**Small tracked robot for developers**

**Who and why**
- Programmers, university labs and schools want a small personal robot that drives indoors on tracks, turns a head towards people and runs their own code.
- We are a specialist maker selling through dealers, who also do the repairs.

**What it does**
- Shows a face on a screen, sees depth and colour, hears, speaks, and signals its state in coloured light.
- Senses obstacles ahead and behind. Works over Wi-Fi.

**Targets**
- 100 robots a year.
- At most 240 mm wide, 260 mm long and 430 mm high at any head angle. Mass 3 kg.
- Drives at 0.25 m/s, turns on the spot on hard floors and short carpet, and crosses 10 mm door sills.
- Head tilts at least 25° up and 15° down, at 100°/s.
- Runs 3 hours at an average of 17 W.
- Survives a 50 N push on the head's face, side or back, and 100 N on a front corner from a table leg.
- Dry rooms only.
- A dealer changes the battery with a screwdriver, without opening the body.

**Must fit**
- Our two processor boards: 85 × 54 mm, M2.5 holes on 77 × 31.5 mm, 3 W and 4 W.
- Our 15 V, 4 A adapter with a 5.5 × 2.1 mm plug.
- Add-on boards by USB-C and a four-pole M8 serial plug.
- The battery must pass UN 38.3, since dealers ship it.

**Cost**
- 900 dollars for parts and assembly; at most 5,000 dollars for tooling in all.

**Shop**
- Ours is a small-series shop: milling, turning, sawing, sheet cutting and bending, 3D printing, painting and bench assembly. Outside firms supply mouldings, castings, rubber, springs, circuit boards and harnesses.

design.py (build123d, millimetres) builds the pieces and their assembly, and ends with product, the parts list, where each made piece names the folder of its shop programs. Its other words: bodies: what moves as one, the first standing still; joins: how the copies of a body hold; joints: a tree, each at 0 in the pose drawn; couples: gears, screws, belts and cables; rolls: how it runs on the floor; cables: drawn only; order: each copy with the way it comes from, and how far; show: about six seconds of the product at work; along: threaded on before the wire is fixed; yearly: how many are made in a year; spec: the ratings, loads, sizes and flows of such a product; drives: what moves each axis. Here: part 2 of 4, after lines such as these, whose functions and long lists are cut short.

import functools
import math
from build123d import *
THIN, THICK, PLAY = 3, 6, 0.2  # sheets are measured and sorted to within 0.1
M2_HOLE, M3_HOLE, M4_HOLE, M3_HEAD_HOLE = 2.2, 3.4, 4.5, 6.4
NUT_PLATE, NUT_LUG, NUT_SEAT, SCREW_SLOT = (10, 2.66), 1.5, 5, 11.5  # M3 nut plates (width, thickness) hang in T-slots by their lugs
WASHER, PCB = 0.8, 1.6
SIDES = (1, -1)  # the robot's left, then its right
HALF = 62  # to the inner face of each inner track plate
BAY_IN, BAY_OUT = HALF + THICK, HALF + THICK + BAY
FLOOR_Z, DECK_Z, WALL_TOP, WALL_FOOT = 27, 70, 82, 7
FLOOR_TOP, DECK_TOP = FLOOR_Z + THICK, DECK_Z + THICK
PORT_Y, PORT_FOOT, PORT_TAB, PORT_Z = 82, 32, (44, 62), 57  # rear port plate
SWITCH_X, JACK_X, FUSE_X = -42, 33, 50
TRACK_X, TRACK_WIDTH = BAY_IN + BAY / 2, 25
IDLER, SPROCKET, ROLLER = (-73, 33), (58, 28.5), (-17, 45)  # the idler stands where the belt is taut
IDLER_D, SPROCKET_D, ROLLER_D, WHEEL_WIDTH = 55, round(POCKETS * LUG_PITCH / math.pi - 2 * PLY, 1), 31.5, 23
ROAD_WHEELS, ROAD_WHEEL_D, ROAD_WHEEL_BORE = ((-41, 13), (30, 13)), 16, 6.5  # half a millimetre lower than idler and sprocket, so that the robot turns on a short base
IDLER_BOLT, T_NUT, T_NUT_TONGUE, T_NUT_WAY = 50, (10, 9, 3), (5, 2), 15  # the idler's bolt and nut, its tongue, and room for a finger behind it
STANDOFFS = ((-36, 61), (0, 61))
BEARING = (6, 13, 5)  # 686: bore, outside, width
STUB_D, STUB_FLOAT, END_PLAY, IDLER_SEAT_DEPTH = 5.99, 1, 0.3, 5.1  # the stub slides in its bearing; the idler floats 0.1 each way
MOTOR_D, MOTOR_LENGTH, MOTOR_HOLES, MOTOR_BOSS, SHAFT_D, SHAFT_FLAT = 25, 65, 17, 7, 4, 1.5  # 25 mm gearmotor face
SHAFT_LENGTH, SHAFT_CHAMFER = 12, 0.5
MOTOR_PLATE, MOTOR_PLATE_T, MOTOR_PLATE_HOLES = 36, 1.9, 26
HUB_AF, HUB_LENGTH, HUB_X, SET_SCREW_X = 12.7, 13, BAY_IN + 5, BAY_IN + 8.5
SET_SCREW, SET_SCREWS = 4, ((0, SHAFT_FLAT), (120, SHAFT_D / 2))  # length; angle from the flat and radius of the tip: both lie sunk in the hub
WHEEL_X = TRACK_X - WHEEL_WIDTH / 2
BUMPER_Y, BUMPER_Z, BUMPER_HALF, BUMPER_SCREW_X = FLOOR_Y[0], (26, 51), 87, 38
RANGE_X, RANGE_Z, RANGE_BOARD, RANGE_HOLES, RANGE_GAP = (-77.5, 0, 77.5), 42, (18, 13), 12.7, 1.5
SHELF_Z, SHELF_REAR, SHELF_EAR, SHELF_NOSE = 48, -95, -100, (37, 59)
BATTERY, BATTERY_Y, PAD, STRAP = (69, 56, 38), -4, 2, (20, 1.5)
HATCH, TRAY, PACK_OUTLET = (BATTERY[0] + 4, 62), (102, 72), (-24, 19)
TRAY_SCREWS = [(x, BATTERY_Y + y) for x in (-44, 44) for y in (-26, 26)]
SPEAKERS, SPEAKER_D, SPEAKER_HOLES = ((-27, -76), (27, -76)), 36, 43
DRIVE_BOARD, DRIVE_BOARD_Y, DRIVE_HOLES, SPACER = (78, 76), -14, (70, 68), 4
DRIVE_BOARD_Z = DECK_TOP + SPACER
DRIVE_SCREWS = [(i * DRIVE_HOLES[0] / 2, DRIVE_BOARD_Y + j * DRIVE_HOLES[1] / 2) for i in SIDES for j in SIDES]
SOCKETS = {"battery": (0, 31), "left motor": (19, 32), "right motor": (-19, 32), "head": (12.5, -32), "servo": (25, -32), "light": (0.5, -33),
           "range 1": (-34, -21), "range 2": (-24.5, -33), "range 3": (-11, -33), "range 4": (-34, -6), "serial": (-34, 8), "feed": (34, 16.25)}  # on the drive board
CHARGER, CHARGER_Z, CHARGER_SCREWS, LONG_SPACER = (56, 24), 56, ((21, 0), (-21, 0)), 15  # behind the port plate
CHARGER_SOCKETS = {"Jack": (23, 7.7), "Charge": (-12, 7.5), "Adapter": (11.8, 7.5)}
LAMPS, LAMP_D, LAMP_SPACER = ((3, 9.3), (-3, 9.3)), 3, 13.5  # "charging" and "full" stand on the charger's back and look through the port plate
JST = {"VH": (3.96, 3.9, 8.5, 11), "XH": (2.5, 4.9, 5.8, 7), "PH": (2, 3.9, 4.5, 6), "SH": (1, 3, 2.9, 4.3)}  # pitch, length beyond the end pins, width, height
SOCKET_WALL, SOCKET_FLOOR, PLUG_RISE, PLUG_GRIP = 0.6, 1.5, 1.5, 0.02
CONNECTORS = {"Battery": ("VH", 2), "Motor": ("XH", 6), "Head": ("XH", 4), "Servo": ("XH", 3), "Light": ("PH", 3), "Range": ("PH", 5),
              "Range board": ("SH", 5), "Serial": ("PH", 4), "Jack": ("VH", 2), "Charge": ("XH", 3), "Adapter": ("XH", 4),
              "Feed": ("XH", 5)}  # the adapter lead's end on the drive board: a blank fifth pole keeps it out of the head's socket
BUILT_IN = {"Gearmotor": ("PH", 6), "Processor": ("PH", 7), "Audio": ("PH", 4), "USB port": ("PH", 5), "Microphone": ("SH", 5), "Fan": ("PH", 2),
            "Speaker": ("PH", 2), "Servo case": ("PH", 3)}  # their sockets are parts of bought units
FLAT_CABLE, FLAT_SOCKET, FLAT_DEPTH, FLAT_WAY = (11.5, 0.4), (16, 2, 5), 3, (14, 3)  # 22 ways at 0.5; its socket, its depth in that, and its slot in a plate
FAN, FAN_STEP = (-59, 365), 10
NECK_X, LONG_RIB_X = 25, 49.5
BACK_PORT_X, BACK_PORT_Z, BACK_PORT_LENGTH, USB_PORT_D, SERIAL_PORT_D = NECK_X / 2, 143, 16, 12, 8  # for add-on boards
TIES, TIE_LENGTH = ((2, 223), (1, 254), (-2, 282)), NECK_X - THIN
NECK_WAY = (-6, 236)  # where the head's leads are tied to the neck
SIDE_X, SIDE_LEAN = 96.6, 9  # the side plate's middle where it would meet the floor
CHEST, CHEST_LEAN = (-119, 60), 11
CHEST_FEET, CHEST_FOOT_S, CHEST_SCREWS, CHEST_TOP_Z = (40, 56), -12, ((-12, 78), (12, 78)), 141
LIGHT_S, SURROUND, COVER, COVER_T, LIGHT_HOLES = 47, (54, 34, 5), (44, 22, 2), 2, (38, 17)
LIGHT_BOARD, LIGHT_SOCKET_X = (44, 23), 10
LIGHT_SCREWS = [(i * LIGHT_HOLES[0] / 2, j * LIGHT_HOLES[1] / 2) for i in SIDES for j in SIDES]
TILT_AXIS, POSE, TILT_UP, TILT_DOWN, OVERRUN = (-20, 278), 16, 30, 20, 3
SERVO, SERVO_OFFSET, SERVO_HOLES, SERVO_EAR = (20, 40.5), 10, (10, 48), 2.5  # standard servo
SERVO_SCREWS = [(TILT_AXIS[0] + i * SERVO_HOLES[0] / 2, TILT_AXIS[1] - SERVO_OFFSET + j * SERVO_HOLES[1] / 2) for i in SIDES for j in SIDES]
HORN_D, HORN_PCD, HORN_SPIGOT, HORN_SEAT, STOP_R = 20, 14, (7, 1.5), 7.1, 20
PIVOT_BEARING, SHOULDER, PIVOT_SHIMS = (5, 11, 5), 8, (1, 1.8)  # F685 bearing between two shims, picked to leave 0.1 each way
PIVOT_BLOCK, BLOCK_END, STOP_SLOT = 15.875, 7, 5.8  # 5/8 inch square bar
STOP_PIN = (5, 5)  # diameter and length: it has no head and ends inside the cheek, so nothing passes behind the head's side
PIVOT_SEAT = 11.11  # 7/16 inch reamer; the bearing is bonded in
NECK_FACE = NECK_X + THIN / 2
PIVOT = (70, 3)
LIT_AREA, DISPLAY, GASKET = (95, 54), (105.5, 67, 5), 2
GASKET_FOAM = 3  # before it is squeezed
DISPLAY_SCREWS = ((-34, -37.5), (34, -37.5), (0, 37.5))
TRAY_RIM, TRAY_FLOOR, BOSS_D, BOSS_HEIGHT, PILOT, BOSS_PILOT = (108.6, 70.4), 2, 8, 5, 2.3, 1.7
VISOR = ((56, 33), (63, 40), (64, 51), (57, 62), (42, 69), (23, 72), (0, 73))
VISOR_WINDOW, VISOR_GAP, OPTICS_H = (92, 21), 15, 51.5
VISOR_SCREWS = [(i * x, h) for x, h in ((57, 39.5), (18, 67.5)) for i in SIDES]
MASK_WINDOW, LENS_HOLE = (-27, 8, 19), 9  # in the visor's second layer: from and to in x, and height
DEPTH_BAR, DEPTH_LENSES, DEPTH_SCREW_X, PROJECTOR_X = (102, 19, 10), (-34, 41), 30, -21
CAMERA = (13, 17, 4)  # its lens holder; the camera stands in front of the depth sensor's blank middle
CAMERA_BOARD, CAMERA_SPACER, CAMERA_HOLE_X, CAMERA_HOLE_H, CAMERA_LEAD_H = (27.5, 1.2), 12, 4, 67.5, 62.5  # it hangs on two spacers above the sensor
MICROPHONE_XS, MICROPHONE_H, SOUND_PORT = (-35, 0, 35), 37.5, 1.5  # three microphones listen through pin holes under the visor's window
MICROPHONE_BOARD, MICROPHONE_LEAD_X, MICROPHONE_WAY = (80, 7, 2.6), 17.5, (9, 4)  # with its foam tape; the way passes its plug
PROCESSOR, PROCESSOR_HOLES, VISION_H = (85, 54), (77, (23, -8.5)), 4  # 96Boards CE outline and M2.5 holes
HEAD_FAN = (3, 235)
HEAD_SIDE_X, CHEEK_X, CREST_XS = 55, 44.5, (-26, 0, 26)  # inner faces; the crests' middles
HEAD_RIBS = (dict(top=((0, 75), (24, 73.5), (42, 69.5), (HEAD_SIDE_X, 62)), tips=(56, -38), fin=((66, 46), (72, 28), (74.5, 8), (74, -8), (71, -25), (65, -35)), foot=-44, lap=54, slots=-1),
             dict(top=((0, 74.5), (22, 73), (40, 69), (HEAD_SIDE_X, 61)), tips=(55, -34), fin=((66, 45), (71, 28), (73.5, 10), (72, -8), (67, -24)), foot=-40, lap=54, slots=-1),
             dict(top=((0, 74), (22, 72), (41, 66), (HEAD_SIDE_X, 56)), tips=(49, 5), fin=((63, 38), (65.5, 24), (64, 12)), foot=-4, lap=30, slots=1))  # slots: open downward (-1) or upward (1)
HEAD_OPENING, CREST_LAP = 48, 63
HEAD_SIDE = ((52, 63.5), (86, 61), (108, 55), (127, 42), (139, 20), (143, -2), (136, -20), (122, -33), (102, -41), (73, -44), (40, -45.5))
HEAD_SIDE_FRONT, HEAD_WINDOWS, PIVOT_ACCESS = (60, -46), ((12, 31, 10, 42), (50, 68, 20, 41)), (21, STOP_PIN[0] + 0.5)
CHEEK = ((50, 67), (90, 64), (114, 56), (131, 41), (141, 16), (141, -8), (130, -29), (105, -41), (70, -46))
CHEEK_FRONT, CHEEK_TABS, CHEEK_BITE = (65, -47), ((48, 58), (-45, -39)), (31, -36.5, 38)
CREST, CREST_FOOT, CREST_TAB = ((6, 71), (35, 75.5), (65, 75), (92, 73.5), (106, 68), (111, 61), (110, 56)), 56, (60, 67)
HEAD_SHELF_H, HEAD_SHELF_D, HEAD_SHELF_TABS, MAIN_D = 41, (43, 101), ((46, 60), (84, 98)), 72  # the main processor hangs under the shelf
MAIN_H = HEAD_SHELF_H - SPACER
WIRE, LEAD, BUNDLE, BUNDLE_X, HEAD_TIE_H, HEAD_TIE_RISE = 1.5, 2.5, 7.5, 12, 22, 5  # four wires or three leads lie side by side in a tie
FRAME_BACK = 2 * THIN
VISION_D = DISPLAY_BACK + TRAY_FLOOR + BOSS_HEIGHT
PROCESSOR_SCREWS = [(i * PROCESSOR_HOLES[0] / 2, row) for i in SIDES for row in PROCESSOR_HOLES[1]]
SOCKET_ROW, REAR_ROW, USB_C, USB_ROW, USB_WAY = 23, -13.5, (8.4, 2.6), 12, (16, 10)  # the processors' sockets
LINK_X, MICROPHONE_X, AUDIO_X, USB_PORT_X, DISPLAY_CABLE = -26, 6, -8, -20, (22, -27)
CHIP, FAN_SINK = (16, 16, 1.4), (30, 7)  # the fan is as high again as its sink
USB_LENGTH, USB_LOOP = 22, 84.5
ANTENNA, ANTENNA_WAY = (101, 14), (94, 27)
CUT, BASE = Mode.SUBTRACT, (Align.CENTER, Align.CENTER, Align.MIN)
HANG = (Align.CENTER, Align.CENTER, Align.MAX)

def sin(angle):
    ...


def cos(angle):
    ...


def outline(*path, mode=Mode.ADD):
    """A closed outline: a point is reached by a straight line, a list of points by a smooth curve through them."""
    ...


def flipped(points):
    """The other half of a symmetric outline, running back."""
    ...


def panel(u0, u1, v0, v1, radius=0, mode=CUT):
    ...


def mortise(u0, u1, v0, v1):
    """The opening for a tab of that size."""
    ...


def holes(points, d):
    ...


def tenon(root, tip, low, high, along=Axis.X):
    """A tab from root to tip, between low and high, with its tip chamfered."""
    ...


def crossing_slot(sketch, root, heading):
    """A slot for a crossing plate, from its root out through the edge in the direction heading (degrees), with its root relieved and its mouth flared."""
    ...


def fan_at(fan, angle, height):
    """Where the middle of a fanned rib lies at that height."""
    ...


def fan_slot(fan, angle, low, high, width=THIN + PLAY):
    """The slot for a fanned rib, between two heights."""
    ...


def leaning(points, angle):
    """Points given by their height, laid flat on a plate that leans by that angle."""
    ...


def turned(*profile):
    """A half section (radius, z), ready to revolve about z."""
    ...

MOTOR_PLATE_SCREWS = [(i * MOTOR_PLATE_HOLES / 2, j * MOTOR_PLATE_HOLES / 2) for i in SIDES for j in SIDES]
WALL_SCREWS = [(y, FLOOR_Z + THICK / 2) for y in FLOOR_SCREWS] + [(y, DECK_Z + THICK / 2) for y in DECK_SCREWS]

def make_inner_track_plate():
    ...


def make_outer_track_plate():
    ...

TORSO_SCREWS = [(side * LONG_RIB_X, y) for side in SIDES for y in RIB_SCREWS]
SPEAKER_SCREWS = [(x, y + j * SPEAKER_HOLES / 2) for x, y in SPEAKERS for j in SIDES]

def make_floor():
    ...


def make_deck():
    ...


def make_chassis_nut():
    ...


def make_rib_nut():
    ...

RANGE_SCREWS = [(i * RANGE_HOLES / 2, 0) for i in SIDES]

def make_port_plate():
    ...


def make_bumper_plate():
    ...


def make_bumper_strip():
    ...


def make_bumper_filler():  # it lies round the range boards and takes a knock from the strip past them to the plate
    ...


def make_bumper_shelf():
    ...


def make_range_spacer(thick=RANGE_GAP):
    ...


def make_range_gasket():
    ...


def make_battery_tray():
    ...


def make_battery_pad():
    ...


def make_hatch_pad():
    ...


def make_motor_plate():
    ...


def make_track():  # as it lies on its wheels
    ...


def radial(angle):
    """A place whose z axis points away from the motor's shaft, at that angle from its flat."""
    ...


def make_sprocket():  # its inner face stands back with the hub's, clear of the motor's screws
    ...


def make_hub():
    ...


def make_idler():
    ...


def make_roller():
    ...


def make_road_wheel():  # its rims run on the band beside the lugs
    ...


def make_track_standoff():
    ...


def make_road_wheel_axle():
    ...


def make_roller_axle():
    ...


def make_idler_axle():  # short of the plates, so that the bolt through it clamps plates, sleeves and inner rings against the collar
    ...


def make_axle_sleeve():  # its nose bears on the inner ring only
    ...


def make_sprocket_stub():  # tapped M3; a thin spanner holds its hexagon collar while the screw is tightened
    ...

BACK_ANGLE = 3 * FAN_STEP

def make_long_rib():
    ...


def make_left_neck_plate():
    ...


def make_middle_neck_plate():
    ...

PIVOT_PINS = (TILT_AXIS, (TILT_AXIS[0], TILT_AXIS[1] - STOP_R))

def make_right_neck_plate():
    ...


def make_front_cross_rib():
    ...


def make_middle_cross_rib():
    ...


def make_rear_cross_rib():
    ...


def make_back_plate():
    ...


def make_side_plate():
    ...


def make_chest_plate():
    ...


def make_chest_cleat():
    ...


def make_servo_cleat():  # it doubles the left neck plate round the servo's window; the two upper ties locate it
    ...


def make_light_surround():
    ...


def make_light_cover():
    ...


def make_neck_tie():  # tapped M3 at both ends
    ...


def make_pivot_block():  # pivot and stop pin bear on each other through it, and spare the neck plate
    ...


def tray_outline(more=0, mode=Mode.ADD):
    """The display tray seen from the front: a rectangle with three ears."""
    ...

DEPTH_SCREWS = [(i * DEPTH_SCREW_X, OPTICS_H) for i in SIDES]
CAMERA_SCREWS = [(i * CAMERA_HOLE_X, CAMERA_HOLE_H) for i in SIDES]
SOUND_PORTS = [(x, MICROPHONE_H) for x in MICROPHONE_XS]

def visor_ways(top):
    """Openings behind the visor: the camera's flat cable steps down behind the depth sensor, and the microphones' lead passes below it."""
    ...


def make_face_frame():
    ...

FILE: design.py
def make_display_gasket():
    with BuildPart() as part:
        with BuildSketch():
            RectangleRounded(*DISPLAY[:2], 1)
            RectangleRounded(LIT_AREA[0] + 1, LIT_AREA[1] + 1, 2.5, mode=CUT)
        extrude(amount=GASKET_FOAM)
    return part.part


def make_display_tray():  # its rim is z = 0, the processor's bosses point to -z
    pocket = GASKET + DISPLAY[2]
    bosses = [(x, VISION_H + h) for x, h in PROCESSOR_SCREWS]
    with BuildPart() as part:
        with BuildSketch():
            tray_outline()
            holes(DISPLAY_SCREWS, PILOT)
        extrude(amount=-pocket - TRAY_FLOOR)
        with BuildSketch():
            Rectangle(DISPLAY[0] + 0.5, DISPLAY[1] + 0.5)
        extrude(amount=-pocket, mode=CUT)
        with BuildSketch(Plane.XY.offset(-pocket)):  # vent and way for the display's flat cable
            panel(-32, 32, -31, 18, 4, Mode.ADD)
        extrude(amount=-TRAY_FLOOR, mode=CUT)
        with BuildSketch(Plane.XY.offset(-pocket - TRAY_FLOOR)):
            with Locations(*bosses):
                Circle(BOSS_D / 2 - 0.5)
        extrude(amount=-BOSS_HEIGHT)
        with BuildSketch():
            with Locations(*bosses):
                Circle(BOSS_PILOT / 2)
        extrude(amount=-pocket - TRAY_FLOOR - BOSS_HEIGHT, mode=CUT)
    return part.part


def visor_outline():
    outline(VISOR[0], [*VISOR[1:], *flipped(VISOR)[1:]])
    holes(VISOR_SCREWS, M3_HOLE)


def make_visor_plate():
    with BuildPart() as part:
        with BuildSketch():
            visor_outline()
            with Locations((0, OPTICS_H)):
                RectangleRounded(*VISOR_WINDOW, 1, mode=CUT)
            holes(SOUND_PORTS, SOUND_PORT)
        extrude(amount=THIN)
    return part.part


def make_visor_mask():  # the floor of the visor's window
    left, right, high = MASK_WINDOW
    with BuildPart() as part:
        with BuildSketch():
            visor_outline()
            panel(left, right, OPTICS_H - high / 2, OPTICS_H + high / 2, 1)
            holes([(x, OPTICS_H) for x in DEPTH_LENSES], LENS_HOLE)
            holes(SOUND_PORTS, M2_HOLE)
        extrude(amount=THIN)
    return part.part


def make_visor_back():
    x, h = DISPLAY_SCREWS[2]
    with BuildPart() as part:
        with BuildSketch():
            visor_outline()
            holes(DEPTH_SCREWS, M3_HOLE)
            holes(CAMERA_SCREWS, M2_HOLE)
            visor_ways(CAMERA_LEAD_H + 1)
            with Locations((x, h - 5)):
                SlotCenterToCenter(10, M3_HEAD_HOLE, rotation=90, mode=CUT)
        extrude(amount=THIN)
    return part.part


def head_angle(k):
    return (k + 1) * FAN_STEP


def head_rib(k):
    """A cross rib of the head. The front two are open below for the neck; the last closes the back, and is slotted from above so that its wall stays whole."""
    rib, angle = HEAD_RIBS[k], head_angle(k)
    (high, low), outside = rib["tips"], HEAD_SIDE_X + THIN
    top = leaning([*flipped(rib["top"])[:-1], *rib["top"]], angle)
    upper = leaning([(HEAD_SIDE_X, high), (outside, high)], angle)
    fin = leaning([(outside, high), *rib["fin"], (outside, low)], angle)
    lower = leaning([(HEAD_SIDE_X, low), (HEAD_SIDE_X, rib["foot"])], angle)
    with BuildPart() as part:
        with BuildSketch() as sketch:
            outline(top[0], top[1:], *upper, fin[1:], *lower, *flipped(lower), flipped(fin)[0], flipped(fin)[1:], *flipped(upper))
            if k < 2:
                panel(-CHEEK_X, CHEEK_X, -100, HEAD_OPENING / cos(angle))
            for side in SIDES:
                crossing_slot(sketch, (side * (CHEEK_X + THIN / 2), rib["lap"] / cos(angle)), 90 * rib["slots"])
            for x in CREST_XS:
                crossing_slot(sketch, (x, CREST_LAP / cos(angle)), 90 * rib["slots"])
        extrude(amount=THIN)
    return part.part


def make_front_head_rib():
    return head_rib(0)


def make_middle_head_rib():
    return head_rib(1)


def make_rear_head_rib():
    return head_rib(2)


def stop_pin_at(tilt):
    """Where the stop pin lies in the head when that is tilted up so far."""
    return PIVOT[0] + STOP_R * sin(tilt), PIVOT[1] - STOP_R * cos(tilt)


def make_head_side():
    with BuildPart() as part:
        with BuildSketch():
            outline((FRAME_BACK, HEAD_SIDE_FRONT[0]), [*HEAD_SIDE, (FRAME_BACK, HEAD_SIDE_FRONT[1])])
            for k, rib in enumerate(HEAD_RIBS):
                fan_slot(HEAD_FAN, head_angle(k), rib["tips"][1] - PLAY / 2, rib["tips"][0] + PLAY / 2)
            for window in HEAD_WINDOWS:  # over the processors' USB sockets
                panel(*window, 3)
            holes([PIVOT], PIVOT_ACCESS[0])  # for the driver
            holes([stop_pin_at(POSE)], PIVOT_ACCESS[1])  # it passes the stop pin and its key but no finger
        extrude(amount=THIN)
    return part.part


def head_rib_slot(sketch, k, lap):
    crossing_slot(sketch, (fan_at(HEAD_FAN, head_angle(k), lap), lap), head_angle(k) - 90 * HEAD_RIBS[k]["slots"])


def cheek(sketch):
    outline((FRAME_BACK, CHEEK_FRONT[0]), [*CHEEK, (FRAME_BACK, CHEEK_FRONT[1])])
    panel(-10, CHEEK_BITE[0], *CHEEK_BITE[1:], 5)
    for tab in CHEEK_TABS:
        tenon(FRAME_BACK, THIN, *tab)
    for k, rib in enumerate(HEAD_RIBS):
        head_rib_slot(sketch, k, rib["lap"])
    for tab in HEAD_SHELF_TABS:
        mortise(*tab, HEAD_SHELF_H, HEAD_SHELF_H + THICK)
    holes([ANTENNA_WAY], 5)
    with Locations((MAIN_D - USB_ROW, MAIN_H - PCB - 3)):
        RectangleRounded(*USB_WAY, 2, mode=CUT)


HORN_SCREWS = [(PIVOT[0] + HORN_PCD / 2 * cos(a), PIVOT[1] + HORN_PCD / 2 * sin(a)) for a in range(45, 360, 90)]


def make_left_cheek():
    with BuildPart() as part:
        with BuildSketch() as sketch:
            cheek(sketch)
            holes([PIVOT], HORN_SEAT)
            holes(HORN_SCREWS, M3_HOLE)
        extrude(amount=THIN)
    return part.part


def make_right_cheek():
    with BuildPart() as part:
        with BuildSketch() as sketch:
            cheek(sketch)
            holes([PIVOT], PIVOT_SEAT)
            SlotArc(Edge.make_three_point_arc(*[stop_pin_at(a) for a in (-TILT_DOWN - OVERRUN, 0, TILT_UP + OVERRUN)]), STOP_SLOT, mode=CUT)
        extrude(amount=THIN)
    return part.part


def make_crest():
    with BuildPart() as part:
        with BuildSketch() as sketch:
            outline(CREST[0], list(CREST[1:]), (FRAME_BACK, CREST_FOOT))
            tenon(FRAME_BACK, THIN, *CREST_TAB)
            for k in range(len(HEAD_RIBS)):
                head_rib_slot(sketch, k, CREST_LAP)
        extrude(amount=THIN)
    return part.part


MAIN_SCREWS = [(x, MAIN_D - d) for x, d in PROCESSOR_SCREWS]


def make_head_shelf():
    with BuildPart() as part:
        with BuildSketch():
            panel(-CHEEK_X, CHEEK_X, *HEAD_SHELF_D, mode=Mode.ADD)
            for side in SIDES:
                for tab in HEAD_SHELF_TABS:
                    tenon(side * CHEEK_X, side * (CHEEK_X + THIN), *tab)
            panel(-32, 32, MAIN_D - 20, MAIN_D + 20, 5)  # vent
            holes(MAIN_SCREWS, 2.5)  # tapped M2.5
        extrude(amount=THICK)
    return part.part


# ---- Circuit boards


def circuit_board(size, screws, hole, inlet=None):
    with BuildPart() as part:
        with BuildSketch():
            RectangleRounded(*size[:2], 1)
            holes(screws, hole)
            if inlet:  # the power socket's two pins
                holes([(inlet[0] + side * JST["VH"][0] / 2, inlet[1]) for side in SIDES], 1.7)
        extrude(amount=PCB)
    return part.part


def make_drive_board():
    return circuit_board(DRIVE_BOARD, [(x, y - DRIVE_BOARD_Y) for x, y in DRIVE_SCREWS], 3.2, SOCKETS["battery"])


def make_charger_board():
    return circuit_board(CHARGER, CHARGER_SCREWS, 3.2, CHARGER_SOCKETS["Jack"])


def make_range_board():
    return circuit_board(RANGE_BOARD, RANGE_SCREWS, M2_HOLE)


def make_light_board():
    return circuit_board(LIGHT_BOARD, LIGHT_SCREWS, M2_HOLE)


# ---- Bought parts


@functools.cache
def make_pan_screw(d, length):  # ISO 7045, and the tapping screw of the same head
    across, high = {2: (4, 1.6), 2.2: (4.2, 1.8), 2.5: (5, 2.1), 2.9: (5.5, 2.4), 3: (5.6, 2.4)}[d]
    tip = (0.1 * d, 0.8 * d) if d in (2.2, 2.9) else (0.38 * d, 0.12 * d)
    with BuildPart() as part:
        revolve(turned((0, -length), (tip[0], -length), (d / 2, tip[1] - length), (d / 2, 0), (across / 2, 0), (across / 2, 0.42 * high),
                       [(0.43 * across, 0.78 * high), (0.28 * across, high)], (0, high)), Axis.Z)
        with BuildSketch(Plane.XY.offset(high)):
            Rectangle(0.5 * across, 0.12 * across)
            Rectangle(0.12 * across, 0.5 * across)
        extrude(amount=-0.55 * high, mode=CUT)
    return part.part


@functools.cache
def make_button_screw(d, length):  # ISO 7380
    across, high, key = {3: (5.7, 1.65, 2), 4: (7.6, 2.2, 2.5)}[d]
    with BuildPart() as part:
        revolve(turned((0, -length), (0.38 * d, -length), (d / 2, 0.12 * d - length), (d / 2, 0), (across / 2, 0), (across / 2, 0.15 * high),
                       [(0.38 * across, 0.68 * high), (0.23 * across, high)], (0, high)), Axis.Z)
        with BuildSketch(Plane.XY.offset(high)):
            RegularPolygon(key / 2, 6, major_radius=False)
        extrude(amount=-0.65 * high, mode=CUT)
    return part.part


def make_set_screw(length):  # ISO 4026 M3
    with BuildPart() as part:
        revolve(turned((0, -length), (1.15, -length), (1.5, 0.35 - length), (1.5, 0), (0, 0)), Axis.Z)
        with BuildSketch():
            RegularPolygon(0.75, 6, major_radius=False)
        extrude(amount=-1.6, mode=CUT)
    return part.part


def make_shoulder_screw():
    with BuildPart() as part:
        revolve(turned((0, -SHOULDER - 7), (1.6, -SHOULDER - 7), (2, -SHOULDER - 6.6), (2, -SHOULDER), (2.5, -SHOULDER), (2.5, 0), (4.5, 0), (4.5, 3.5), (0, 3.5)), Axis.Z)
        with BuildSketch(Plane.XY.offset(3.5)):
            RegularPolygon(1.25, 6, major_radius=False)
        extrude(amount=-2, mode=CUT)
    return part.part


def make_stop_pin():  # it bears on z = 0
    r, length = STOP_PIN[0] / 2, STOP_PIN[1]
    with BuildPart() as part:
        revolve(turned((0, -7), (1.6, -7), (2, -6.6), (2, 0), (r, 0), (r, length - 0.3), (r - 0.3, length), (0, length)), Axis.Z)
        with BuildSketch(Plane.XY.offset(length)):
            RegularPolygon(1.25, 6, major_radius=False)
        extrude(amount=-2.5, mode=CUT)
    return part.part


@functools.cache
def make_nut(d, flats, high):  # also the hexagon spacers
    with BuildPart() as part:
        with BuildSketch():
            RegularPolygon(flats / 2, 6, major_radius=False)
            Circle(d / 2, mode=CUT)
        extrude(amount=high)
    return part.part


def make_lock_nut():  # ISO 10511 M3
    with BuildPart() as part:
        add(make_nut(3, 5.5, 2.4))
        revolve(turned((1.5, 2.4), (2.6, 2.4), (2.2, 4), (1.5, 4)), Axis.Z)
    return part.part


def make_t_nut():  # it bears on z = 0, its tongue points to -z
    with BuildPart() as part:
        Box(*T_NUT, align=BASE)
        with BuildSketch():
            RectangleRounded(T_NUT[0], T_NUT_TONGUE[0], 1)
        extrude(amount=-T_NUT_TONGUE[1])
        Cylinder(1.5, 4 * T_NUT[2], mode=CUT)
    return part.part


@functools.cache
def make_ring(bore, outside, high, flange=0):  # washers, spacers and bearing rings
    with BuildPart() as part:
        Cylinder(outside / 2, high, align=BASE)
        if flange:
            with Locations((0, 0, high)):
                Cylinder(flange / 2, 1, align=HANG)
        Cylinder(bore / 2, high, align=BASE, mode=CUT)
    return part.part


def socket_size(name):
    series, pins = (CONNECTORS | BUILT_IN)[name]
    pitch, ends, width, height = JST[series]
    return (pins - 1) * pitch + ends, width, height


def plug_section(name, grip=0):
    """A plug seen from its lead, with the key rib that lets it in one way only."""
    length, width, _ = socket_size(name)
    with BuildSketch() as section:
        Rectangle(length - 2 * SOCKET_WALL + grip, width - 2 * SOCKET_WALL + grip)
        panel(-length / 5, length / 5, -width / 2, 0, mode=Mode.ADD)
    return section.sketch


@functools.cache
def make_socket(name):  # it stands on z = 0
    with BuildPart() as part:
        Box(*socket_size(name), align=BASE)
        extrude(Pos(0, 0, SOCKET_FLOOR) * plug_section(name), socket_size(name)[2], mode=CUT)
    return part.part


@functools.cache
def make_plug(name):  # drawn as it sits in its socket
    length, width, height = socket_size(name)
    with BuildPart() as part:
        extrude(Pos(0, 0, SOCKET_FLOOR) * plug_section(name, PLUG_GRIP), height - SOCKET_FLOOR)
        with Locations((0, 0, height)):
            Box(length, width, PLUG_RISE, align=BASE)
    return part.part


def flat_cable_slit():
    """The mouth of a flat cable's socket, at z = 0."""
    Box(FLAT_CABLE[0] + 0.1, FLAT_CABLE[1] + 0.1, FLAT_DEPTH, align=HANG, mode=CUT)


def flat_cable_socket(place):
    with Locations(place):
        Box(*FLAT_SOCKET, align=HANG)
        flat_cable_slit()


def rear_socket(name, x):
    """It lies on the main processor's board and opens backward."""
    return Pos(x, REAR_ROW, PCB + socket_size(name)[1] / 2) * Rot(90, 0, 0) * Rot(0, 0, 180)


MOTOR_SOCKET = Pos(0, 4, 4 - MOTOR_LENGTH) * Rot(-90, 0, 0)
SERVO_SOCKET = Pos(0, socket_size("Servo case")[2] - SERVO_OFFSET - SERVO[1] / 2, -17) * Rot(90, 0, 0)
SPEAKER_SOCKET, MICROPHONE_SOCKET = Pos(0, 0, 15), Pos(-MICROPHONE_LEAD_X, 0, MICROPHONE_BOARD[2])
MAIN_SOCKETS = {"Processor": Pos(LINK_X, SOCKET_ROW, PCB), "Microphone": Pos(MICROPHONE_X, SOCKET_ROW, PCB),
                **{name: rear_socket(name, x) for name, x in (("Head", BUNDLE_X), ("Audio", AUDIO_X), ("USB port", USB_PORT_X))}}
VISION_SOCKETS = {"Processor": Pos(-LINK_X, SOCKET_ROW, PCB), "Fan": Pos(0, -SOCKET_ROW, PCB)}


def make_gearmotor():  # its face is z = 0
    with BuildPart() as part:
        revolve(turned((0, -MOTOR_LENGTH), (11.5, -MOTOR_LENGTH), (12.2, 0.7 - MOTOR_LENGTH), (12.2, -23), (MOTOR_D / 2, -23), (MOTOR_D / 2, 0), (MOTOR_BOSS / 2, 0),
                       (MOTOR_BOSS / 2, 2.5), (SHAFT_D / 2 + 0.02, 2.5), (SHAFT_D / 2 + 0.02, -8), (0, -8)), Axis.Z)
        with Locations(*[(i * MOTOR_HOLES / 2, 0, 0) for i in SIDES]):
            Cylinder(1.5, 6, align=HANG, mode=CUT)
        with Locations(MOTOR_SOCKET):
            Box(*socket_size("Gearmotor")[:2], MOTOR_D / 2, align=BASE, mode=CUT)
            add(make_socket("Gearmotor"))
    return part.part


def make_gearmotor_shaft():
    with BuildPart() as part:
        revolve(turned((0, -8), (SHAFT_D / 2, -8), (SHAFT_D / 2, SHAFT_LENGTH - SHAFT_CHAMFER), (SHAFT_D / 2 - SHAFT_CHAMFER, SHAFT_LENGTH), (0, SHAFT_LENGTH)), Axis.Z)
        with Locations((0, SHAFT_FLAT + 1, 4)):
            Box(SHAFT_D, 2, 8, align=BASE, mode=CUT)
    return part.part


def socket_in_case(place, name):
    extrude(place * Pos(0, 0, SOCKET_FLOOR) * plug_section(name), socket_size(name)[2], mode=CUT)


def make_servo():  # the underside of its ears is z = 0, the output is on the z axis
    with BuildPart() as part:
        with BuildSketch(Plane.XY.offset(-27)):
            with Locations((0, -SERVO_OFFSET)):
                RectangleRounded(*SERVO, 1.5)
        extrude(amount=37.5)
        with BuildSketch():
            with Locations((0, -SERVO_OFFSET)):
                RectangleRounded(SERVO[0] - 1, 54.5, 2)
            holes([(y - TILT_AXIS[0], z - TILT_AXIS[1]) for y, z in SERVO_SCREWS], M3_HOLE)
        extrude(amount=SERVO_EAR)
        Cylinder(6.5, 12.5, align=BASE)
        with Locations((0, 0, 5)):
            Cylinder(3.02, 8, align=BASE, mode=CUT)
        socket_in_case(SERVO_SOCKET, "Servo case")
    return part.part


def make_servo_output():
    with BuildPart() as part:
        revolve(turned((0, 5), (3, 5), (3, 16.2), (2.7, 16.5), (1.5, 16.5), (1.5, 11), (0, 11)), Axis.Z)
    return part.part


def make_servo_horn():
    face, spigot, top = CHEEK_X - NECK_FACE, HORN_SPIGOT[0] / 2, CHEEK_X - NECK_FACE + HORN_SPIGOT[1]
    with BuildPart() as part:
        revolve(turned((3, 13), (4.5, 13), (4.5, face - 3), (HORN_D / 2, face - 3), (HORN_D / 2, face), (spigot, face), (spigot, top - 0.5), (spigot - 0.5, top), (1.6, top),
                       (1.6, 16.5), (3, 16.5)), Axis.Z)
        with BuildSketch(Plane.XY.offset(face)):
            with PolarLocations(HORN_PCD / 2, 4, start_angle=45):
                Circle(1.5)
        extrude(amount=-3, mode=CUT)
    return part.part


PACK_SOCKETS = {name: Pos(side * PACK_OUTLET[0], BATTERY[1] / 2 - socket_size(name)[2], PACK_OUTLET[1]) * Rot(-90, 0, 0) for name, side in zip(("Battery", "Charge"), SIDES)}


def make_battery():
    with BuildPart() as part:
        Box(*BATTERY, align=BASE)
        fillet(part.edges().filter_by(Axis.X), 8)
        for name, place in PACK_SOCKETS.items():
            socket_in_case(place, name)
    return part.part


def make_strap():  # round the battery and the tray; the tray's top is z = 0
    width, thick = STRAP
    half, top = BATTERY[1] / 2, PAD + BATTERY[2]
    with BuildPart() as part:
        with BuildSketch(Plane.YZ) as loop:
            panel(-half - thick, half + thick, -THIN - thick, top + thick, mode=Mode.ADD)
            fillet(loop.vertices().group_by(Axis.Y)[-1], 8 + thick)
            fillet(loop.vertices().group_by(Axis.Y)[0], thick)
            with BuildSketch(mode=CUT) as inside:
                panel(-half, half, -THIN, top, mode=Mode.ADD)
                fillet(inside.vertices().group_by(Axis.Y)[-1], 8)
        extrude(amount=width / 2, both=True)
    return part.part


def make_speaker():  # its front is z = 0
    r = SPEAKER_D / 2
    with BuildPart() as part:
        with BuildSketch():
            SlotCenterToCenter(SPEAKER_HOLES, 8, rotation=90)
            holes([(0, j * SPEAKER_HOLES / 2) for j in SIDES], M3_HOLE)
        extrude(amount=2)
        revolve(turned((0, 0), (r, 0), (r, 3), (r - 2, 3), (11, 8), (11, 15), (0, 15)), Axis.Z)
        revolve(turned((0, 0), (r - 2.5, 0), (5, 5), (0, 3.5)), Axis.Z, mode=CUT)
        add(SPEAKER_SOCKET * make_socket("Speaker"))
    return part.part


def make_switch():
    with BuildPart() as part:
        Box(19, 12.7, 11, align=HANG)
        Box(21, 15, 2, align=BASE)
        with BuildSketch(Plane.XZ):
            outline((-8.3, 2), (8.3, 2), (8.3, 5), (-8.3, 3))
        extrude(amount=5, both=True)
        with Locations((-3.5, 0, -11), (3.5, 0, -11)):
            Box(0.8, 4.8, 6, align=HANG)
    return part.part


def make_jack():
    with BuildPart() as part:
        revolve(turned((0, -13), (3.25, -13), (3.25, -8), (4, -8), (4, 0), (5, 0), (5, 2), (2.8, 2), (2.8, -7), (1, -7), (1, 0), (0, 0)), Axis.Z)
    return part.part

def make_lamp():  # a leaded LED on its spacer, which stands on z = 0
    r, flange = LAMP_D / 2, LAMP_SPACER + 1
    with BuildPart() as part:
        revolve(turned((0, 0), (2, 0), (2, LAMP_SPACER), (1.9, LAMP_SPACER), (1.9, flange), (r, flange), (r, flange + 4.2), (0, flange + 4.2)), Axis.Z)
        fillet(part.edges().sort_by(Axis.Z)[-1], r - 0.1)
    return part.part


def make_fuse_holder():
    with BuildPart() as part:
        revolve(turned((0, -28), (4.5, -28), (4.5, -12), (6, -12), (6, 0), (7.5, 0), (7.5, 2.5), (5.5, 2.5), (5.5, 7), (0, 7)), Axis.Z)
    return part.part


def panel_socket(d):
    """The body of a round socket with a flange on z = 0."""
    r = d / 2
    revolve(turned((0, -BACK_PORT_LENGTH), (r - 1, -BACK_PORT_LENGTH), (r - 1, -10), (r, -10), (r, 0), (r + 1.5, 0), (r + 1.5, 2), (0, 2)), Axis.Z)


def make_usb_port():
    with BuildPart() as part:
        panel_socket(USB_PORT_D)
        with BuildSketch(Plane.XY.offset(2)):
            SlotOverall(*USB_C)
        extrude(amount=-6.5, mode=CUT)
    return part.part


def make_serial_port():
    with BuildPart() as part:
        panel_socket(SERIAL_PORT_D)
        with BuildSketch(Plane.XY.offset(2)):
            with PolarLocations(1.7, 4):
                Circle(0.5)
        extrude(amount=-6, mode=CUT)
    return part.part


def make_display():  # its glass is z = 0
    with BuildPart() as part:
        Box(*DISPLAY, align=HANG)
        flat_cable_socket(Pos(*DISPLAY_CABLE, -DISPLAY[2] - FLAT_SOCKET[2]) * Rot(180, 0, 0))
    return part.part


def processor_board(sockets, flat_cable_x):  # its underside is z = 0
    with BuildPart() as part:
        with BuildSketch():
            RectangleRounded(*PROCESSOR, 2)
            holes(PROCESSOR_SCREWS, 2.7)
        extrude(amount=PCB)
        with Locations((0, 0, PCB)):
            Box(*CHIP, align=BASE)
            for side in SIDES:  # USB sockets
                with Locations((side * (PROCESSOR[0] / 2 - 6), USB_ROW, 0)):
                    Box(12, 11, 6, align=BASE)
                    with Locations((side * 3, 0, 3)):
                        Box(7, *USB_C, mode=CUT)
        for name, place in sockets.items():
            add(place * make_socket(name))
        flat_cable_socket(Pos(flat_cable_x, PROCESSOR[1] / 2, PCB + FLAT_SOCKET[1] / 2) * Rot(-90, 0, 0))
    return part.part


def make_main_processor():
    return processor_board(MAIN_SOCKETS, DISPLAY_CABLE[0])


def make_vision_processor():
    return processor_board(VISION_SOCKETS, 0)


def make_heat_sink():
    with BuildPart() as part:
        Box(24, 24, 7, align=BASE)
        with Locations((0, 0, 1.5)):
            with GridLocations(3.8, 1, 6, 1):
                Box(2.6, 24, 7, align=BASE, mode=CUT)
    return part.part


def make_fan_heat_sink():  # it draws air in from behind and blows it out through the fins, up and down
    size, high = FAN_SINK
    with BuildPart() as part:
        Box(size, size, 2 * high, align=BASE)
        with Locations((0, 0, 1.5)):
            with GridLocations(3.6, 1, 8, 1):
                Box(2.6, size, high - 1.5, align=BASE, mode=CUT)
        with BuildSketch(Plane.XY.offset(high)):
            Circle(size / 2 - 1)
            Circle(6, mode=CUT)
        extrude(amount=high, mode=CUT)
        with Locations((0, 0, 1.5 * high)):
            with PolarLocations(9, 7):
                Box(8, 6, 0.8, rotation=(35, 0, 0))
    return part.part


def make_depth_sensor():  # its back is z = 0
    length, high, deep = DEPTH_BAR
    with BuildPart() as part:
        Box(length, high, deep, align=BASE)
        with Locations(*[(x, 0, deep) for x in DEPTH_LENSES]):
            Box(10, 12, 4, align=BASE)
            Cylinder(4, 7.5, align=BASE)
            with Locations((0, 0, 6.5)):
                Cone(1.5, 3, 1, align=BASE, mode=CUT)
        with Locations((-11.5, 0, deep)):  # wide-angle camera
            Cylinder(3.4, 7, align=BASE)
            with Locations((0, 0, 6)):
                Cone(1, 2.2, 1, align=BASE, mode=CUT)
        with Locations(*[(x, 0, 0) for x, _ in DEPTH_SCREWS]):
            Cylinder(1.5, 7, align=BASE, mode=CUT)
        with Locations((3 - length / 2, -1, deep / 2)):  # USB socket
            Box(7, *USB_C, mode=CUT)
    return part.part


def make_projector():  # the bright infrared projector of the depth sensor, with its two mounting studs
    with BuildPart() as part:
        Box(10, 17, 4, align=BASE)
        Box(11, 9, 7, align=BASE)
        with Locations((0, 0, 6.5)):
            Box(6, 4.5, 1, align=BASE, mode=CUT)
        with BuildSketch():
            for j in SIDES:
                panel(4, 13.5, j * 4.5, j * 8.5, mode=Mode.ADD)
        extrude(amount=1.5)
        with Locations((12, 6.5, 0), (9, -6.5, 0)):
            Cylinder(1.5, 5, align=BASE)
    return part.part


def make_camera():  # a board camera; the board's back is z = 0, and the lens lies on the z axis
    (wide, high, deep), (length, thick) = CAMERA, CAMERA_BOARD
    with BuildPart() as part:
        with BuildSketch():
            panel(-wide / 2, wide / 2, -high / 2, length - high / 2, mode=Mode.ADD)
            holes([(x, h - OPTICS_H) for x, h in CAMERA_SCREWS], M2_HOLE)
        extrude(amount=thick)
        with Locations((0, 0, thick)):
            Box(*CAMERA, align=BASE)
            Cylinder(4.5, deep + 2, align=BASE)
            with Locations((0, 0, deep + 0.8)):
                Cone(1.5, 3.2, 1.2, align=BASE, mode=CUT)
        with Locations(Pos(0, CAMERA_LEAD_H - OPTICS_H, -FLAT_SOCKET[2]) * Rot(180, 0, 0)):
            Box(wide, *FLAT_SOCKET[1:], align=HANG)
            flat_cable_slit()
    return part.part


def make_usb_plug():  # the socket's mouth is z = 0
    with BuildPart() as part:
        Box(USB_C[0] + PLUG_GRIP, USB_C[1] + PLUG_GRIP, 6.5, align=HANG)
        with BuildSketch():
            RectangleRounded(11, 6, 2)
        extrude(amount=17)
        Cylinder(2.8, USB_LENGTH, align=BASE)
    return part.part


def make_cable_tie(d, flat=False):  # its mount stands on z = 0; a row of leads of that diameter stands up from it, or lies flat
    with BuildPart() as part:
        Box(13, 13, 2.5, align=BASE)
        middle, (wide, high) = (HEAD_TIE_RISE, (BUNDLE, d)) if flat else (BUNDLE_X - THIN / 2, (d, BUNDLE))
        with BuildSketch(Plane.XZ):
            panel(-wide / 2 - 1, wide / 2 + 1, 1, middle + high / 2 + 1, 1.5, Mode.ADD)
            with Locations((0, middle)):
                SlotOverall(BUNDLE, d, rotation=0 if flat else 90, mode=CUT)
        extrude(amount=1.25, both=True)
    return part.part


def make_microphone_board():  # its tape is z = 0 and seals round each sound hole; the capsules listen through the board
    with BuildPart() as part:
        Box(*MICROPHONE_BOARD, align=BASE)
        with Locations(*[(x, 0, MICROPHONE_BOARD[2]) for x in MICROPHONE_XS]):
            Box(4, 3, 1, align=BASE)
            Cylinder(SOUND_PORT / 2, MICROPHONE_BOARD[2], align=HANG, mode=CUT)
        add(MICROPHONE_SOCKET * make_socket("Microphone"))
    return part.part


def make_antenna():
    with BuildPart() as part:
        Box(22, 12, 0.8, align=BASE)
    return part.part


# ---- Places


def facing(point, way, x_dir=None):
    """A place whose z axis points that way."""
    return Plane(origin=tuple(point), z_dir=way, x_dir=x_dir).location


def outward(side, x, y, z):
    """On the left or the right side, z pointing out and y up."""
    return facing((side * x, y, z), (side, 0, 0), (0, side, 0))


def inward(side, x, y, z):
    return facing((side * x, y, z), (-side, 0, 0), (0, -side, 0))


def lengthwise(x, thick=THIN):
    """A plate drawn in (y, z), with its middle at x."""
    return Plane.YZ.offset(x - thick / 2).location


def forward(x, y, z):
    """A piece drawn in (x, z), with its back at y."""
    return Pos(x, y, z) * Rot(90, 0, 0)


def rearward(x, y, z):
    return facing((x, y, z), (0, 1, 0), (-1, 0, 0))


def downward(x, y, z):
    return Pos(x, y, z) * Rot(180, 0, 0)


def fanned(fan, angle):
    return Pos(0, fan_at(fan, angle, 0), 0) * Rot(angle, 0, 0) * forward(0, THIN / 2, 0)


ON_CHEST = Pos(0, *CHEST) * Rot(-CHEST_LEAN, 0, 0)
IN_HEAD = Pos(0, *TILT_AXIS) * Rot(-POSE, 0, 0) * Pos(0, -PIVOT[0], -PIVOT[1])
ON_SERVO = outward(1, NECK_FACE, *TILT_AXIS)
ON_HORN = IN_HEAD * outward(1, NECK_FACE, *PIVOT)
ON_VISION = IN_HEAD * rearward(0, VISION_D, VISION_H)
ON_MAIN = IN_HEAD * downward(0, MAIN_D, MAIN_H)
ON_MICROPHONE = IN_HEAD * rearward(0, -THIN - VISOR_GAP, MICROPHONE_H)
ON_REAR_RIB = IN_HEAD * fanned(HEAD_FAN, head_angle(2)) * Pos(0, HEAD_TIE_H / cos(head_angle(2)), THIN)
ON_BACK = fanned(FAN, BACK_ANGLE) * Pos(0, BACK_PORT_Z / cos(BACK_ANGLE), 0)
ON_CHARGER = forward(0, PORT_Y - LONG_SPACER, CHARGER_Z)
ON_PACK = Pos(0, BATTERY_Y, FLOOR_Z + PAD)
ON_VISOR = IN_HEAD * forward(0, -THIN, OPTICS_H)
STRIP_Y = BUMPER_Y - 2 * THIN
BEARING_X = TRACK_X + WHEEL_WIDTH / 2 - BEARING[2]
BEARING_SEATS = ((WHEEL_X, IDLER), (BEARING_X, IDLER), (BEARING_X, SPROCKET))
PIVOT_X = CHEEK_X + THIN + 1 - PIVOT_BEARING[2]  # the bearing's 1 mm flange lies on the cheek
ON_DRIVE = {name: Pos(x, DRIVE_BOARD_Y + y, DRIVE_BOARD_Z + PCB) * Rot(0, 0, 90 if abs(x) > 30 else 0) for name, (x, y) in SOCKETS.items()}
BEHIND_RANGE = [place * Rot(0, 0, 90) for place in (*[rearward(x, BUMPER_Y - THIN, RANGE_Z) for x in RANGE_X], forward(0, PORT_Y - RANGE_GAP - PCB, RANGE_Z))]
BEHIND_LIGHT = ON_CHEST * rearward(LIGHT_SOCKET_X, THIN + PCB, LIGHT_S) * Rot(0, 0, 90)

if __name__ == "__main__":
    inner_track_plate, outer_track_plate, motor_plate = make_inner_track_plate(), make_outer_track_plate(), make_motor_plate()
    track, sprocket, hub, idler, roller = make_track(), make_sprocket(), make_hub(), make_idler(), make_roller()
    track_standoff, idler_axle, sprocket_stub = make_track_standoff(), make_idler_axle(), make_sprocket_stub()
    axle_sleeve, roller_axle, lock_nut, t_nut = make_axle_sleeve(), make_roller_axle(), make_lock_nut(), make_t_nut()
    road_wheel, road_wheel_axle, chassis_nut, rib_nut = make_road_wheel(), make_road_wheel_axle(), make_chassis_nut(), make_rib_nut()
    gearmotor, gearmotor_shaft, set_screw, speaker = make_gearmotor(), make_gearmotor_shaft(), make_set_screw(SET_SCREW), make_speaker()
    range_board, range_gasket, long_rib, side_plate = make_range_board(), make_range_gasket(), make_long_rib(), make_side_plate()
    neck_tie, crest, head_side, lamp = make_neck_tie(), make_crest(), make_head_side(), make_lamp()
    usb_plug, antenna, long_spacer = make_usb_plug(), make_antenna(), make_nut(3, 5.5, LONG_SPACER)
    m2_nut, m3_nut, washer, board_spacer = make_nut(2, 4, 1.6), make_nut(3, 5.5, 2.4), make_ring(3.2, 9, WASHER), make_ring(3.2, 6, SPACER)
    assembly = Compound(children=[
        Pos(0, 0, DECK_Z) * make_deck(),  # Deck-1
        Pos(0, 0, FLOOR_Z) * make_floor(),  # Floor-1
        *[lengthwise(s * (HALF + THICK / 2), THICK) * inner_track_plate for s in SIDES],  # Inner track plate
        *[lengthwise(s * (BAY_OUT + THICK / 2), THICK) * outer_track_plate for s in SIDES],  # Outer track plate
        *[outward(s, BAY_IN, *p) * make_button_screw(3, 16) for s in SIDES for p in WALL_SCREWS],  # Chassis screw
        *[inward(s, HALF - NUT_SEAT, *p) * chassis_nut for s in SIDES for p in WALL_SCREWS],  # Chassis nut
        forward(0, PORT_Y + THIN, 0) * make_port_plate(),  # Port plate-1
        rearward(SWITCH_X, PORT_Y + THIN, PORT_Z) * make_switch(),  # Main switch-1
        rearward(JACK_X, PORT_Y + THIN, PORT_Z) * make_jack(),  # Charging jack-1
        forward(JACK_X, PORT_Y, PORT_Z) * make_nut(8, 10, 2),  # Jack nut-1
        rearward(FUSE_X, PORT_Y + THIN, PORT_Z) * make_fuse_holder(),  # Fuse holder-1
        forward(FUSE_X, PORT_Y, PORT_Z) * make_nut(12, 15, 3),  # Fuse holder nut-1
        ON_CHARGER * make_charger_board(),  # Charger board-1
        ON_CHARGER * downward(*LAMPS[0], 0) * lamp,  # Charging lamp-1
        ON_CHARGER * downward(*LAMPS[1], 0) * lamp,  # Full lamp-1
        *[forward(x, PORT_Y, CHARGER_Z) * long_spacer for x, _ in CHARGER_SCREWS],  # Charger spacer
        *[rearward(x, PORT_Y + THIN, CHARGER_Z) * make_pan_screw(3, 8) for x, _ in CHARGER_SCREWS],  # Charger screw
        *[ON_CHARGER * Pos(*p, PCB) * make_pan_screw(3, 8) for p in CHARGER_SCREWS],  # Charger screw
        # Track drives
        *[outward(s, BAY_IN, *SPROCKET) * motor_plate for s in SIDES],  # Motor plate
        *[outward(s, BAY_IN, *SPROCKET) * gearmotor for s in SIDES],  # Gearmotor
        *[outward(s, BAY_IN, *SPROCKET) * gearmotor_shaft for s in SIDES],  # Gearmotor shaft
        *[outward(s, BAY_IN + MOTOR_PLATE_T, SPROCKET[0] + i * MOTOR_HOLES / 2, SPROCKET[1]) * make_button_screw(3, 6) for s in SIDES for i in SIDES],  # Motor screw
        *[outward(s, BAY_IN + MOTOR_PLATE_T, *SPROCKET) * Pos(*p) * make_button_screw(3, 14) for s in SIDES for p in MOTOR_PLATE_SCREWS],  # Motor plate screw
        *[inward(s, HALF, *SPROCKET) * Pos(-u, v) * lock_nut for s in SIDES for u, v in MOTOR_PLATE_SCREWS],  # Motor plate nut
        *[outward(s, HUB_X, *SPROCKET) * hub for s in SIDES],  # Hub
        *[outward(s, WHEEL_X, *SPROCKET) * sprocket for s in SIDES],  # Sprocket
        *[outward(s, SET_SCREW_X, *SPROCKET) * radial(angle) * Pos(0, 0, tip + SET_SCREW) * set_screw for s in SIDES for angle, tip in SET_SCREWS],  # Set screw
        *[outward(s, BEARING_X, *SPROCKET) * sprocket_stub for s in SIDES],  # Sprocket stub
        *[outward(s, TRACK_X, *IDLER) * idler for s in SIDES],  # Idler
        *[outward(s, BAY_IN + END_PLAY, *IDLER) * idler_axle for s in SIDES],  # Idler axle
        *[way(s, x, *IDLER) * axle_sleeve for s in SIDES for way, x in ((outward, BAY_IN), (inward, BAY_OUT))],  # Axle sleeve
        *[outward(s, BAY_IN, *ROLLER) * roller_axle for s in SIDES],  # Roller axle
        *[outward(s, x, *p) * make_ring(BEARING[0], 8.2, BEARING[2]) for s in SIDES for x, p in BEARING_SEATS],  # Wheel bearing inner ring
        *[outward(s, x, *p) * make_ring(8.3, *BEARING[1:]) for s in SIDES for x, p in BEARING_SEATS],  # Wheel bearing outer ring
        *[outward(s, TRACK_X, *ROLLER) * roller for s in SIDES],  # Roller
        *[outward(s, BAY_IN, *p) * track_standoff for s in SIDES for p in STANDOFFS],  # Track standoff
        *[outward(s, BAY_IN, *p) * road_wheel_axle for s in SIDES for p in ROAD_WHEELS],  # Road wheel axle
        *[outward(s, TRACK_X, *p) * road_wheel for s in SIDES for p in ROAD_WHEELS],  # Road wheel
        *[lengthwise(s * TRACK_X, 0) * track for s in SIDES],  # Track
        *[inward(s, HALF, *p) * make_button_screw(3, 12) for s in SIDES for p in STANDOFFS],  # Inner plate screw
        *[outward(s, BAY_OUT + THICK, *p) * make_button_screw(3, 12) for s in SIDES for p in (*STANDOFFS, SPROCKET)],  # Outer plate screw
        *[way(s, x, *p) * make_button_screw(3, 12) for s in SIDES for way, x in ((inward, HALF), (outward, BAY_OUT + THICK)) for p in ROAD_WHEELS],  # Road wheel screw
        *[place * washer for s in SIDES for place in (inward(s, HALF, *ROLLER), *[outward(s, BAY_OUT + THICK, *p) for p in (ROLLER, IDLER)])],  # Tension washer
        *[way(s, x, *ROLLER) * make_button_screw(3, 12) for s in SIDES for way, x in ((inward, HALF - WASHER), (outward, BAY_OUT + THICK + WASHER))],  # Tension screw
        *[outward(s, BAY_OUT + THICK + WASHER, *IDLER) * make_button_screw(3, IDLER_BOLT) for s in SIDES],  # Idler bolt
        *[inward(s, HALF, *IDLER) * t_nut for s in SIDES],  # Idler nut
        # Bumper and rangefinders
        Pos(0, 0, SHELF_Z) * make_bumper_shelf(),  # Bumper shelf-1
        forward(0, BUMPER_Y, 0) * make_bumper_plate(),  # Bumper plate-1
        forward(0, BUMPER_Y - THIN, RANGE_Z) * make_bumper_filler(),  # Bumper filler-1
        forward(0, STRIP_Y, RANGE_Z) * make_bumper_strip(),  # Bumper strip-1
        *[forward(x, BUMPER_Y - THIN, RANGE_Z) * range_board for x in RANGE_X],  # Range board
        rearward(0, PORT_Y - RANGE_GAP - PCB, RANGE_Z) * range_board,  # Range board-4
        *[forward(x, BUMPER_Y - THIN - PCB, RANGE_Z) * range_gasket for x in RANGE_X],  # Range gasket
        rearward(0, PORT_Y - RANGE_GAP, RANGE_Z) * make_range_spacer(),  # Range spacer-1
        *[rearward(x + u, BUMPER_Y, RANGE_Z) * make_pan_screw(2, 12) for x in RANGE_X for u, _ in RANGE_SCREWS],  # Strip screw
        *[rearward(u, PORT_Y + THIN, RANGE_Z) * make_pan_screw(2, 8) for u, _ in RANGE_SCREWS],  # Rear range screw
        *[forward(u, PORT_Y - RANGE_GAP - PCB, RANGE_Z) * Rot(0, 0, 90) * m2_nut for u, _ in RANGE_SCREWS],  # Rear range nut
        *[forward(s * BUMPER_SCREW_X, BUMPER_Y - THIN, FLOOR_Z + THICK / 2) * make_pan_screw(3, 12) for s in SIDES],  # Bumper screw
        *[rearward(s * BUMPER_SCREW_X, BUMPER_Y + NUT_SEAT, FLOOR_Z + THICK / 2) * chassis_nut for s in SIDES],  # Chassis nut
        # Battery, speakers and drive board
        Pos(0, 0, FLOOR_Z - THIN) * make_battery_tray(),  # Battery tray-1
        Pos(0, BATTERY_Y, FLOOR_Z) * make_battery_pad(),  # Battery pad-1
        *[inward(s, HATCH[0] / 2, BATTERY_Y, FLOOR_Z + THICK / 2) * make_hatch_pad() for s in SIDES],  # Hatch pad
        ON_PACK * make_battery(),  # Battery-1
        Pos(0, BATTERY_Y, FLOOR_Z) * make_strap(),  # Battery strap-1
        *[downward(*p, FLOOR_Z - THIN) * make_pan_screw(3, 10) for p in TRAY_SCREWS],  # Tray screw
        *[Pos(*p, FLOOR_TOP) * speaker for p in SPEAKERS],  # Speaker
        *[Pos(*p, FLOOR_TOP + 2) * make_pan_screw(3, 8) for p in SPEAKER_SCREWS],  # Speaker screw
        Pos(0, DRIVE_BOARD_Y, DRIVE_BOARD_Z) * make_drive_board(),  # Drive board-1
        *[Pos(*p, DECK_TOP) * board_spacer for p in DRIVE_SCREWS],  # Board spacer
        *[Pos(*p, DRIVE_BOARD_Z + PCB) * make_pan_screw(3, 12) for p in DRIVE_SCREWS],  # Drive board screw
        # Torso
        lengthwise(NECK_X) * make_left_neck_plate(),  # Left neck plate-1
        lengthwise(0) * make_middle_neck_plate(),  # Middle neck plate-1
        lengthwise(-NECK_X) * make_right_neck_plate(),  # Right neck plate-1
        *[lengthwise(s * LONG_RIB_X) * long_rib for s in SIDES],  # Long rib
        fanned(FAN, 0) * make_front_cross_rib(),  # Front cross rib-1
        fanned(FAN, FAN_STEP) * make_middle_cross_rib(),  # Middle cross rib-1
        fanned(FAN, 2 * FAN_STEP) * make_rear_cross_rib(),  # Rear cross rib-1
        fanned(FAN, BACK_ANGLE) * make_back_plate(),  # Back plate-1
        ON_BACK * downward(-BACK_PORT_X, 0, 0) * make_usb_port(),  # USB port-1
        ON_BACK * Pos(-BACK_PORT_X, 0, THIN) * make_nut(USB_PORT_D, 15, 3),  # USB port nut-1
        ON_BACK * downward(BACK_PORT_X, 0, 0) * make_serial_port(),  # Serial port-1
        ON_BACK * Pos(BACK_PORT_X, 0, THIN) * make_nut(SERIAL_PORT_D, 10, 2),  # Serial port nut-1
        *[Pos(s * SIDE_X, 0, 0) * Rot(0, -s * SIDE_LEAN, 0) * lengthwise(0) * side_plate for s in SIDES],  # Side plate
        *[downward(x, y, DECK_Z) * make_button_screw(3, 16) for x, y in TORSO_SCREWS],  # Rib screw
        *[Pos(x, y, DECK_TOP + NUT_SEAT) * Rot(0, 0, -90) * rib_nut for x, y in TORSO_SCREWS],  # Rib nut
        *[outward(s, THIN / 2, *p) * neck_tie for s in SIDES for p in TIES],  # Neck tie
        *[outward(1, 8, *p) * make_set_screw(16) for p in TIES],  # Tie stud
        outward(1, THIN / 2, *NECK_WAY) * make_cable_tie(WIRE),  # Cable tie-1
        outward(-1, THIN / 2, *NECK_WAY) * make_cable_tie(LEAD),  # Lead tie-1
        *[outward(s, NECK_FACE, *p) * make_button_screw(3, 10) for s in SIDES for p in TIES],  # Tie screw
        ON_CHEST * forward(0, THIN, 0) * make_chest_plate(),  # Chest plate-1
        ON_CHEST * forward(0, THIN + THICK, CHEST_SCREWS[0][1]) * make_chest_cleat(),  # Chest cleat-1
        *[ON_CHEST * forward(x, 0, s) * make_pan_screw(3, 10) for x, s in CHEST_SCREWS],  # Chest screw
        ON_CHEST * forward(0, 0, LIGHT_S) * make_light_surround(),  # Light surround-1
        ON_CHEST * forward(0, -THIN, LIGHT_S) * make_light_cover(),  # Light cover-1
        ON_CHEST * forward(0, THIN + PCB, LIGHT_S) * make_light_board(),  # Light board-1
        *[ON_CHEST * forward(x, -THIN - COVER_T, LIGHT_S + s) * make_pan_screw(2, 12) for x, s in LIGHT_SCREWS],  # Light screw
        *[ON_CHEST * rearward(x, THIN + PCB, LIGHT_S + s) * m2_nut for x, s in LIGHT_SCREWS],  # Light nut
        # Tilt joint
        ON_SERVO * make_servo(),  # Servo-1
        ON_HORN * make_servo_output(),  # Servo output-1
        ON_HORN * make_servo_horn(),  # Servo horn-1
        IN_HEAD * outward(1, CHEEK_X + HORN_SPIGOT[1], *PIVOT) * make_button_screw(3, 8),  # Spline screw-1
        *[IN_HEAD * outward(1, CHEEK_X + THIN, *p) * make_button_screw(3, 6) for p in HORN_SCREWS],  # Horn screw
        *[outward(1, NECK_FACE + SERVO_EAR, *p) * make_button_screw(3, 12) for p in SERVO_SCREWS],  # Servo screw
        lengthwise(NECK_FACE - THIN - THICK / 2, THICK) * make_servo_cleat(),  # Servo cleat-1
        outward(-1, NECK_FACE, *TILT_AXIS) * make_pivot_block(),  # Pivot block-1
        *[inward(-1, NECK_FACE - THIN, *p) * make_button_screw(4, 10) for p in PIVOT_PINS],  # Pivot block screw
        outward(-1, NECK_FACE + PIVOT_BLOCK + SHOULDER, *TILT_AXIS) * make_shoulder_screw(),  # Shoulder screw-1
        outward(-1, NECK_FACE + PIVOT_BLOCK, *PIVOT_PINS[1]) * make_stop_pin(),  # Stop pin-1
        outward(-1, PIVOT_X, *TILT_AXIS) * make_ring(PIVOT_BEARING[0], 6.9, PIVOT_BEARING[2]),  # Pivot bearing inner ring-1
        outward(-1, PIVOT_X, *TILT_AXIS) * make_ring(7, *PIVOT_BEARING[1:], 12.5),  # Pivot bearing outer ring-1
        outward(-1, NECK_FACE + PIVOT_BLOCK, *TILT_AXIS) * make_ring(5.1, 6.8, PIVOT_SHIMS[0]),  # Inner pivot shim-1
        inward(-1, NECK_FACE + PIVOT_BLOCK + SHOULDER, *TILT_AXIS) * make_ring(5.1, 6.8, PIVOT_SHIMS[1]),  # Outer pivot shim-1
        # Head lattice
        IN_HEAD * forward(0, FRAME_BACK, 0) * make_face_frame(),  # Face frame-1
        IN_HEAD * lengthwise(CHEEK_X + THIN / 2) * make_left_cheek(),  # Left cheek-1
        IN_HEAD * lengthwise(-CHEEK_X - THIN / 2) * make_right_cheek(),  # Right cheek-1
        *[IN_HEAD * lengthwise(x) * crest for x in CREST_XS],  # Crest
        IN_HEAD * fanned(HEAD_FAN, head_angle(0)) * make_front_head_rib(),  # Front head rib-1
        IN_HEAD * fanned(HEAD_FAN, head_angle(1)) * make_middle_head_rib(),  # Middle head rib-1
        IN_HEAD * fanned(HEAD_FAN, head_angle(2)) * make_rear_head_rib(),  # Rear head rib-1
        *[IN_HEAD * lengthwise(s * (HEAD_SIDE_X + THIN / 2)) * head_side for s in SIDES],  # Head side
        IN_HEAD * Pos(0, 0, HEAD_SHELF_H) * make_head_shelf(),  # Head shelf-1
        ON_MAIN * make_main_processor(),  # Main processor-1
        ON_MAIN * Pos(0, 0, PCB + CHIP[2]) * make_heat_sink(),  # Heat sink-1
        *[IN_HEAD * Pos(*p, MAIN_H) * board_spacer for p in MAIN_SCREWS],  # Board spacer
        *[ON_MAIN * Pos(*p, PCB) * make_pan_screw(2.5, 12) for p in PROCESSOR_SCREWS],  # Main processor screw
        ON_REAR_RIB * Pos(BUNDLE_X, 0, 0) * make_cable_tie(WIRE, flat=True),  # Head cable tie-1
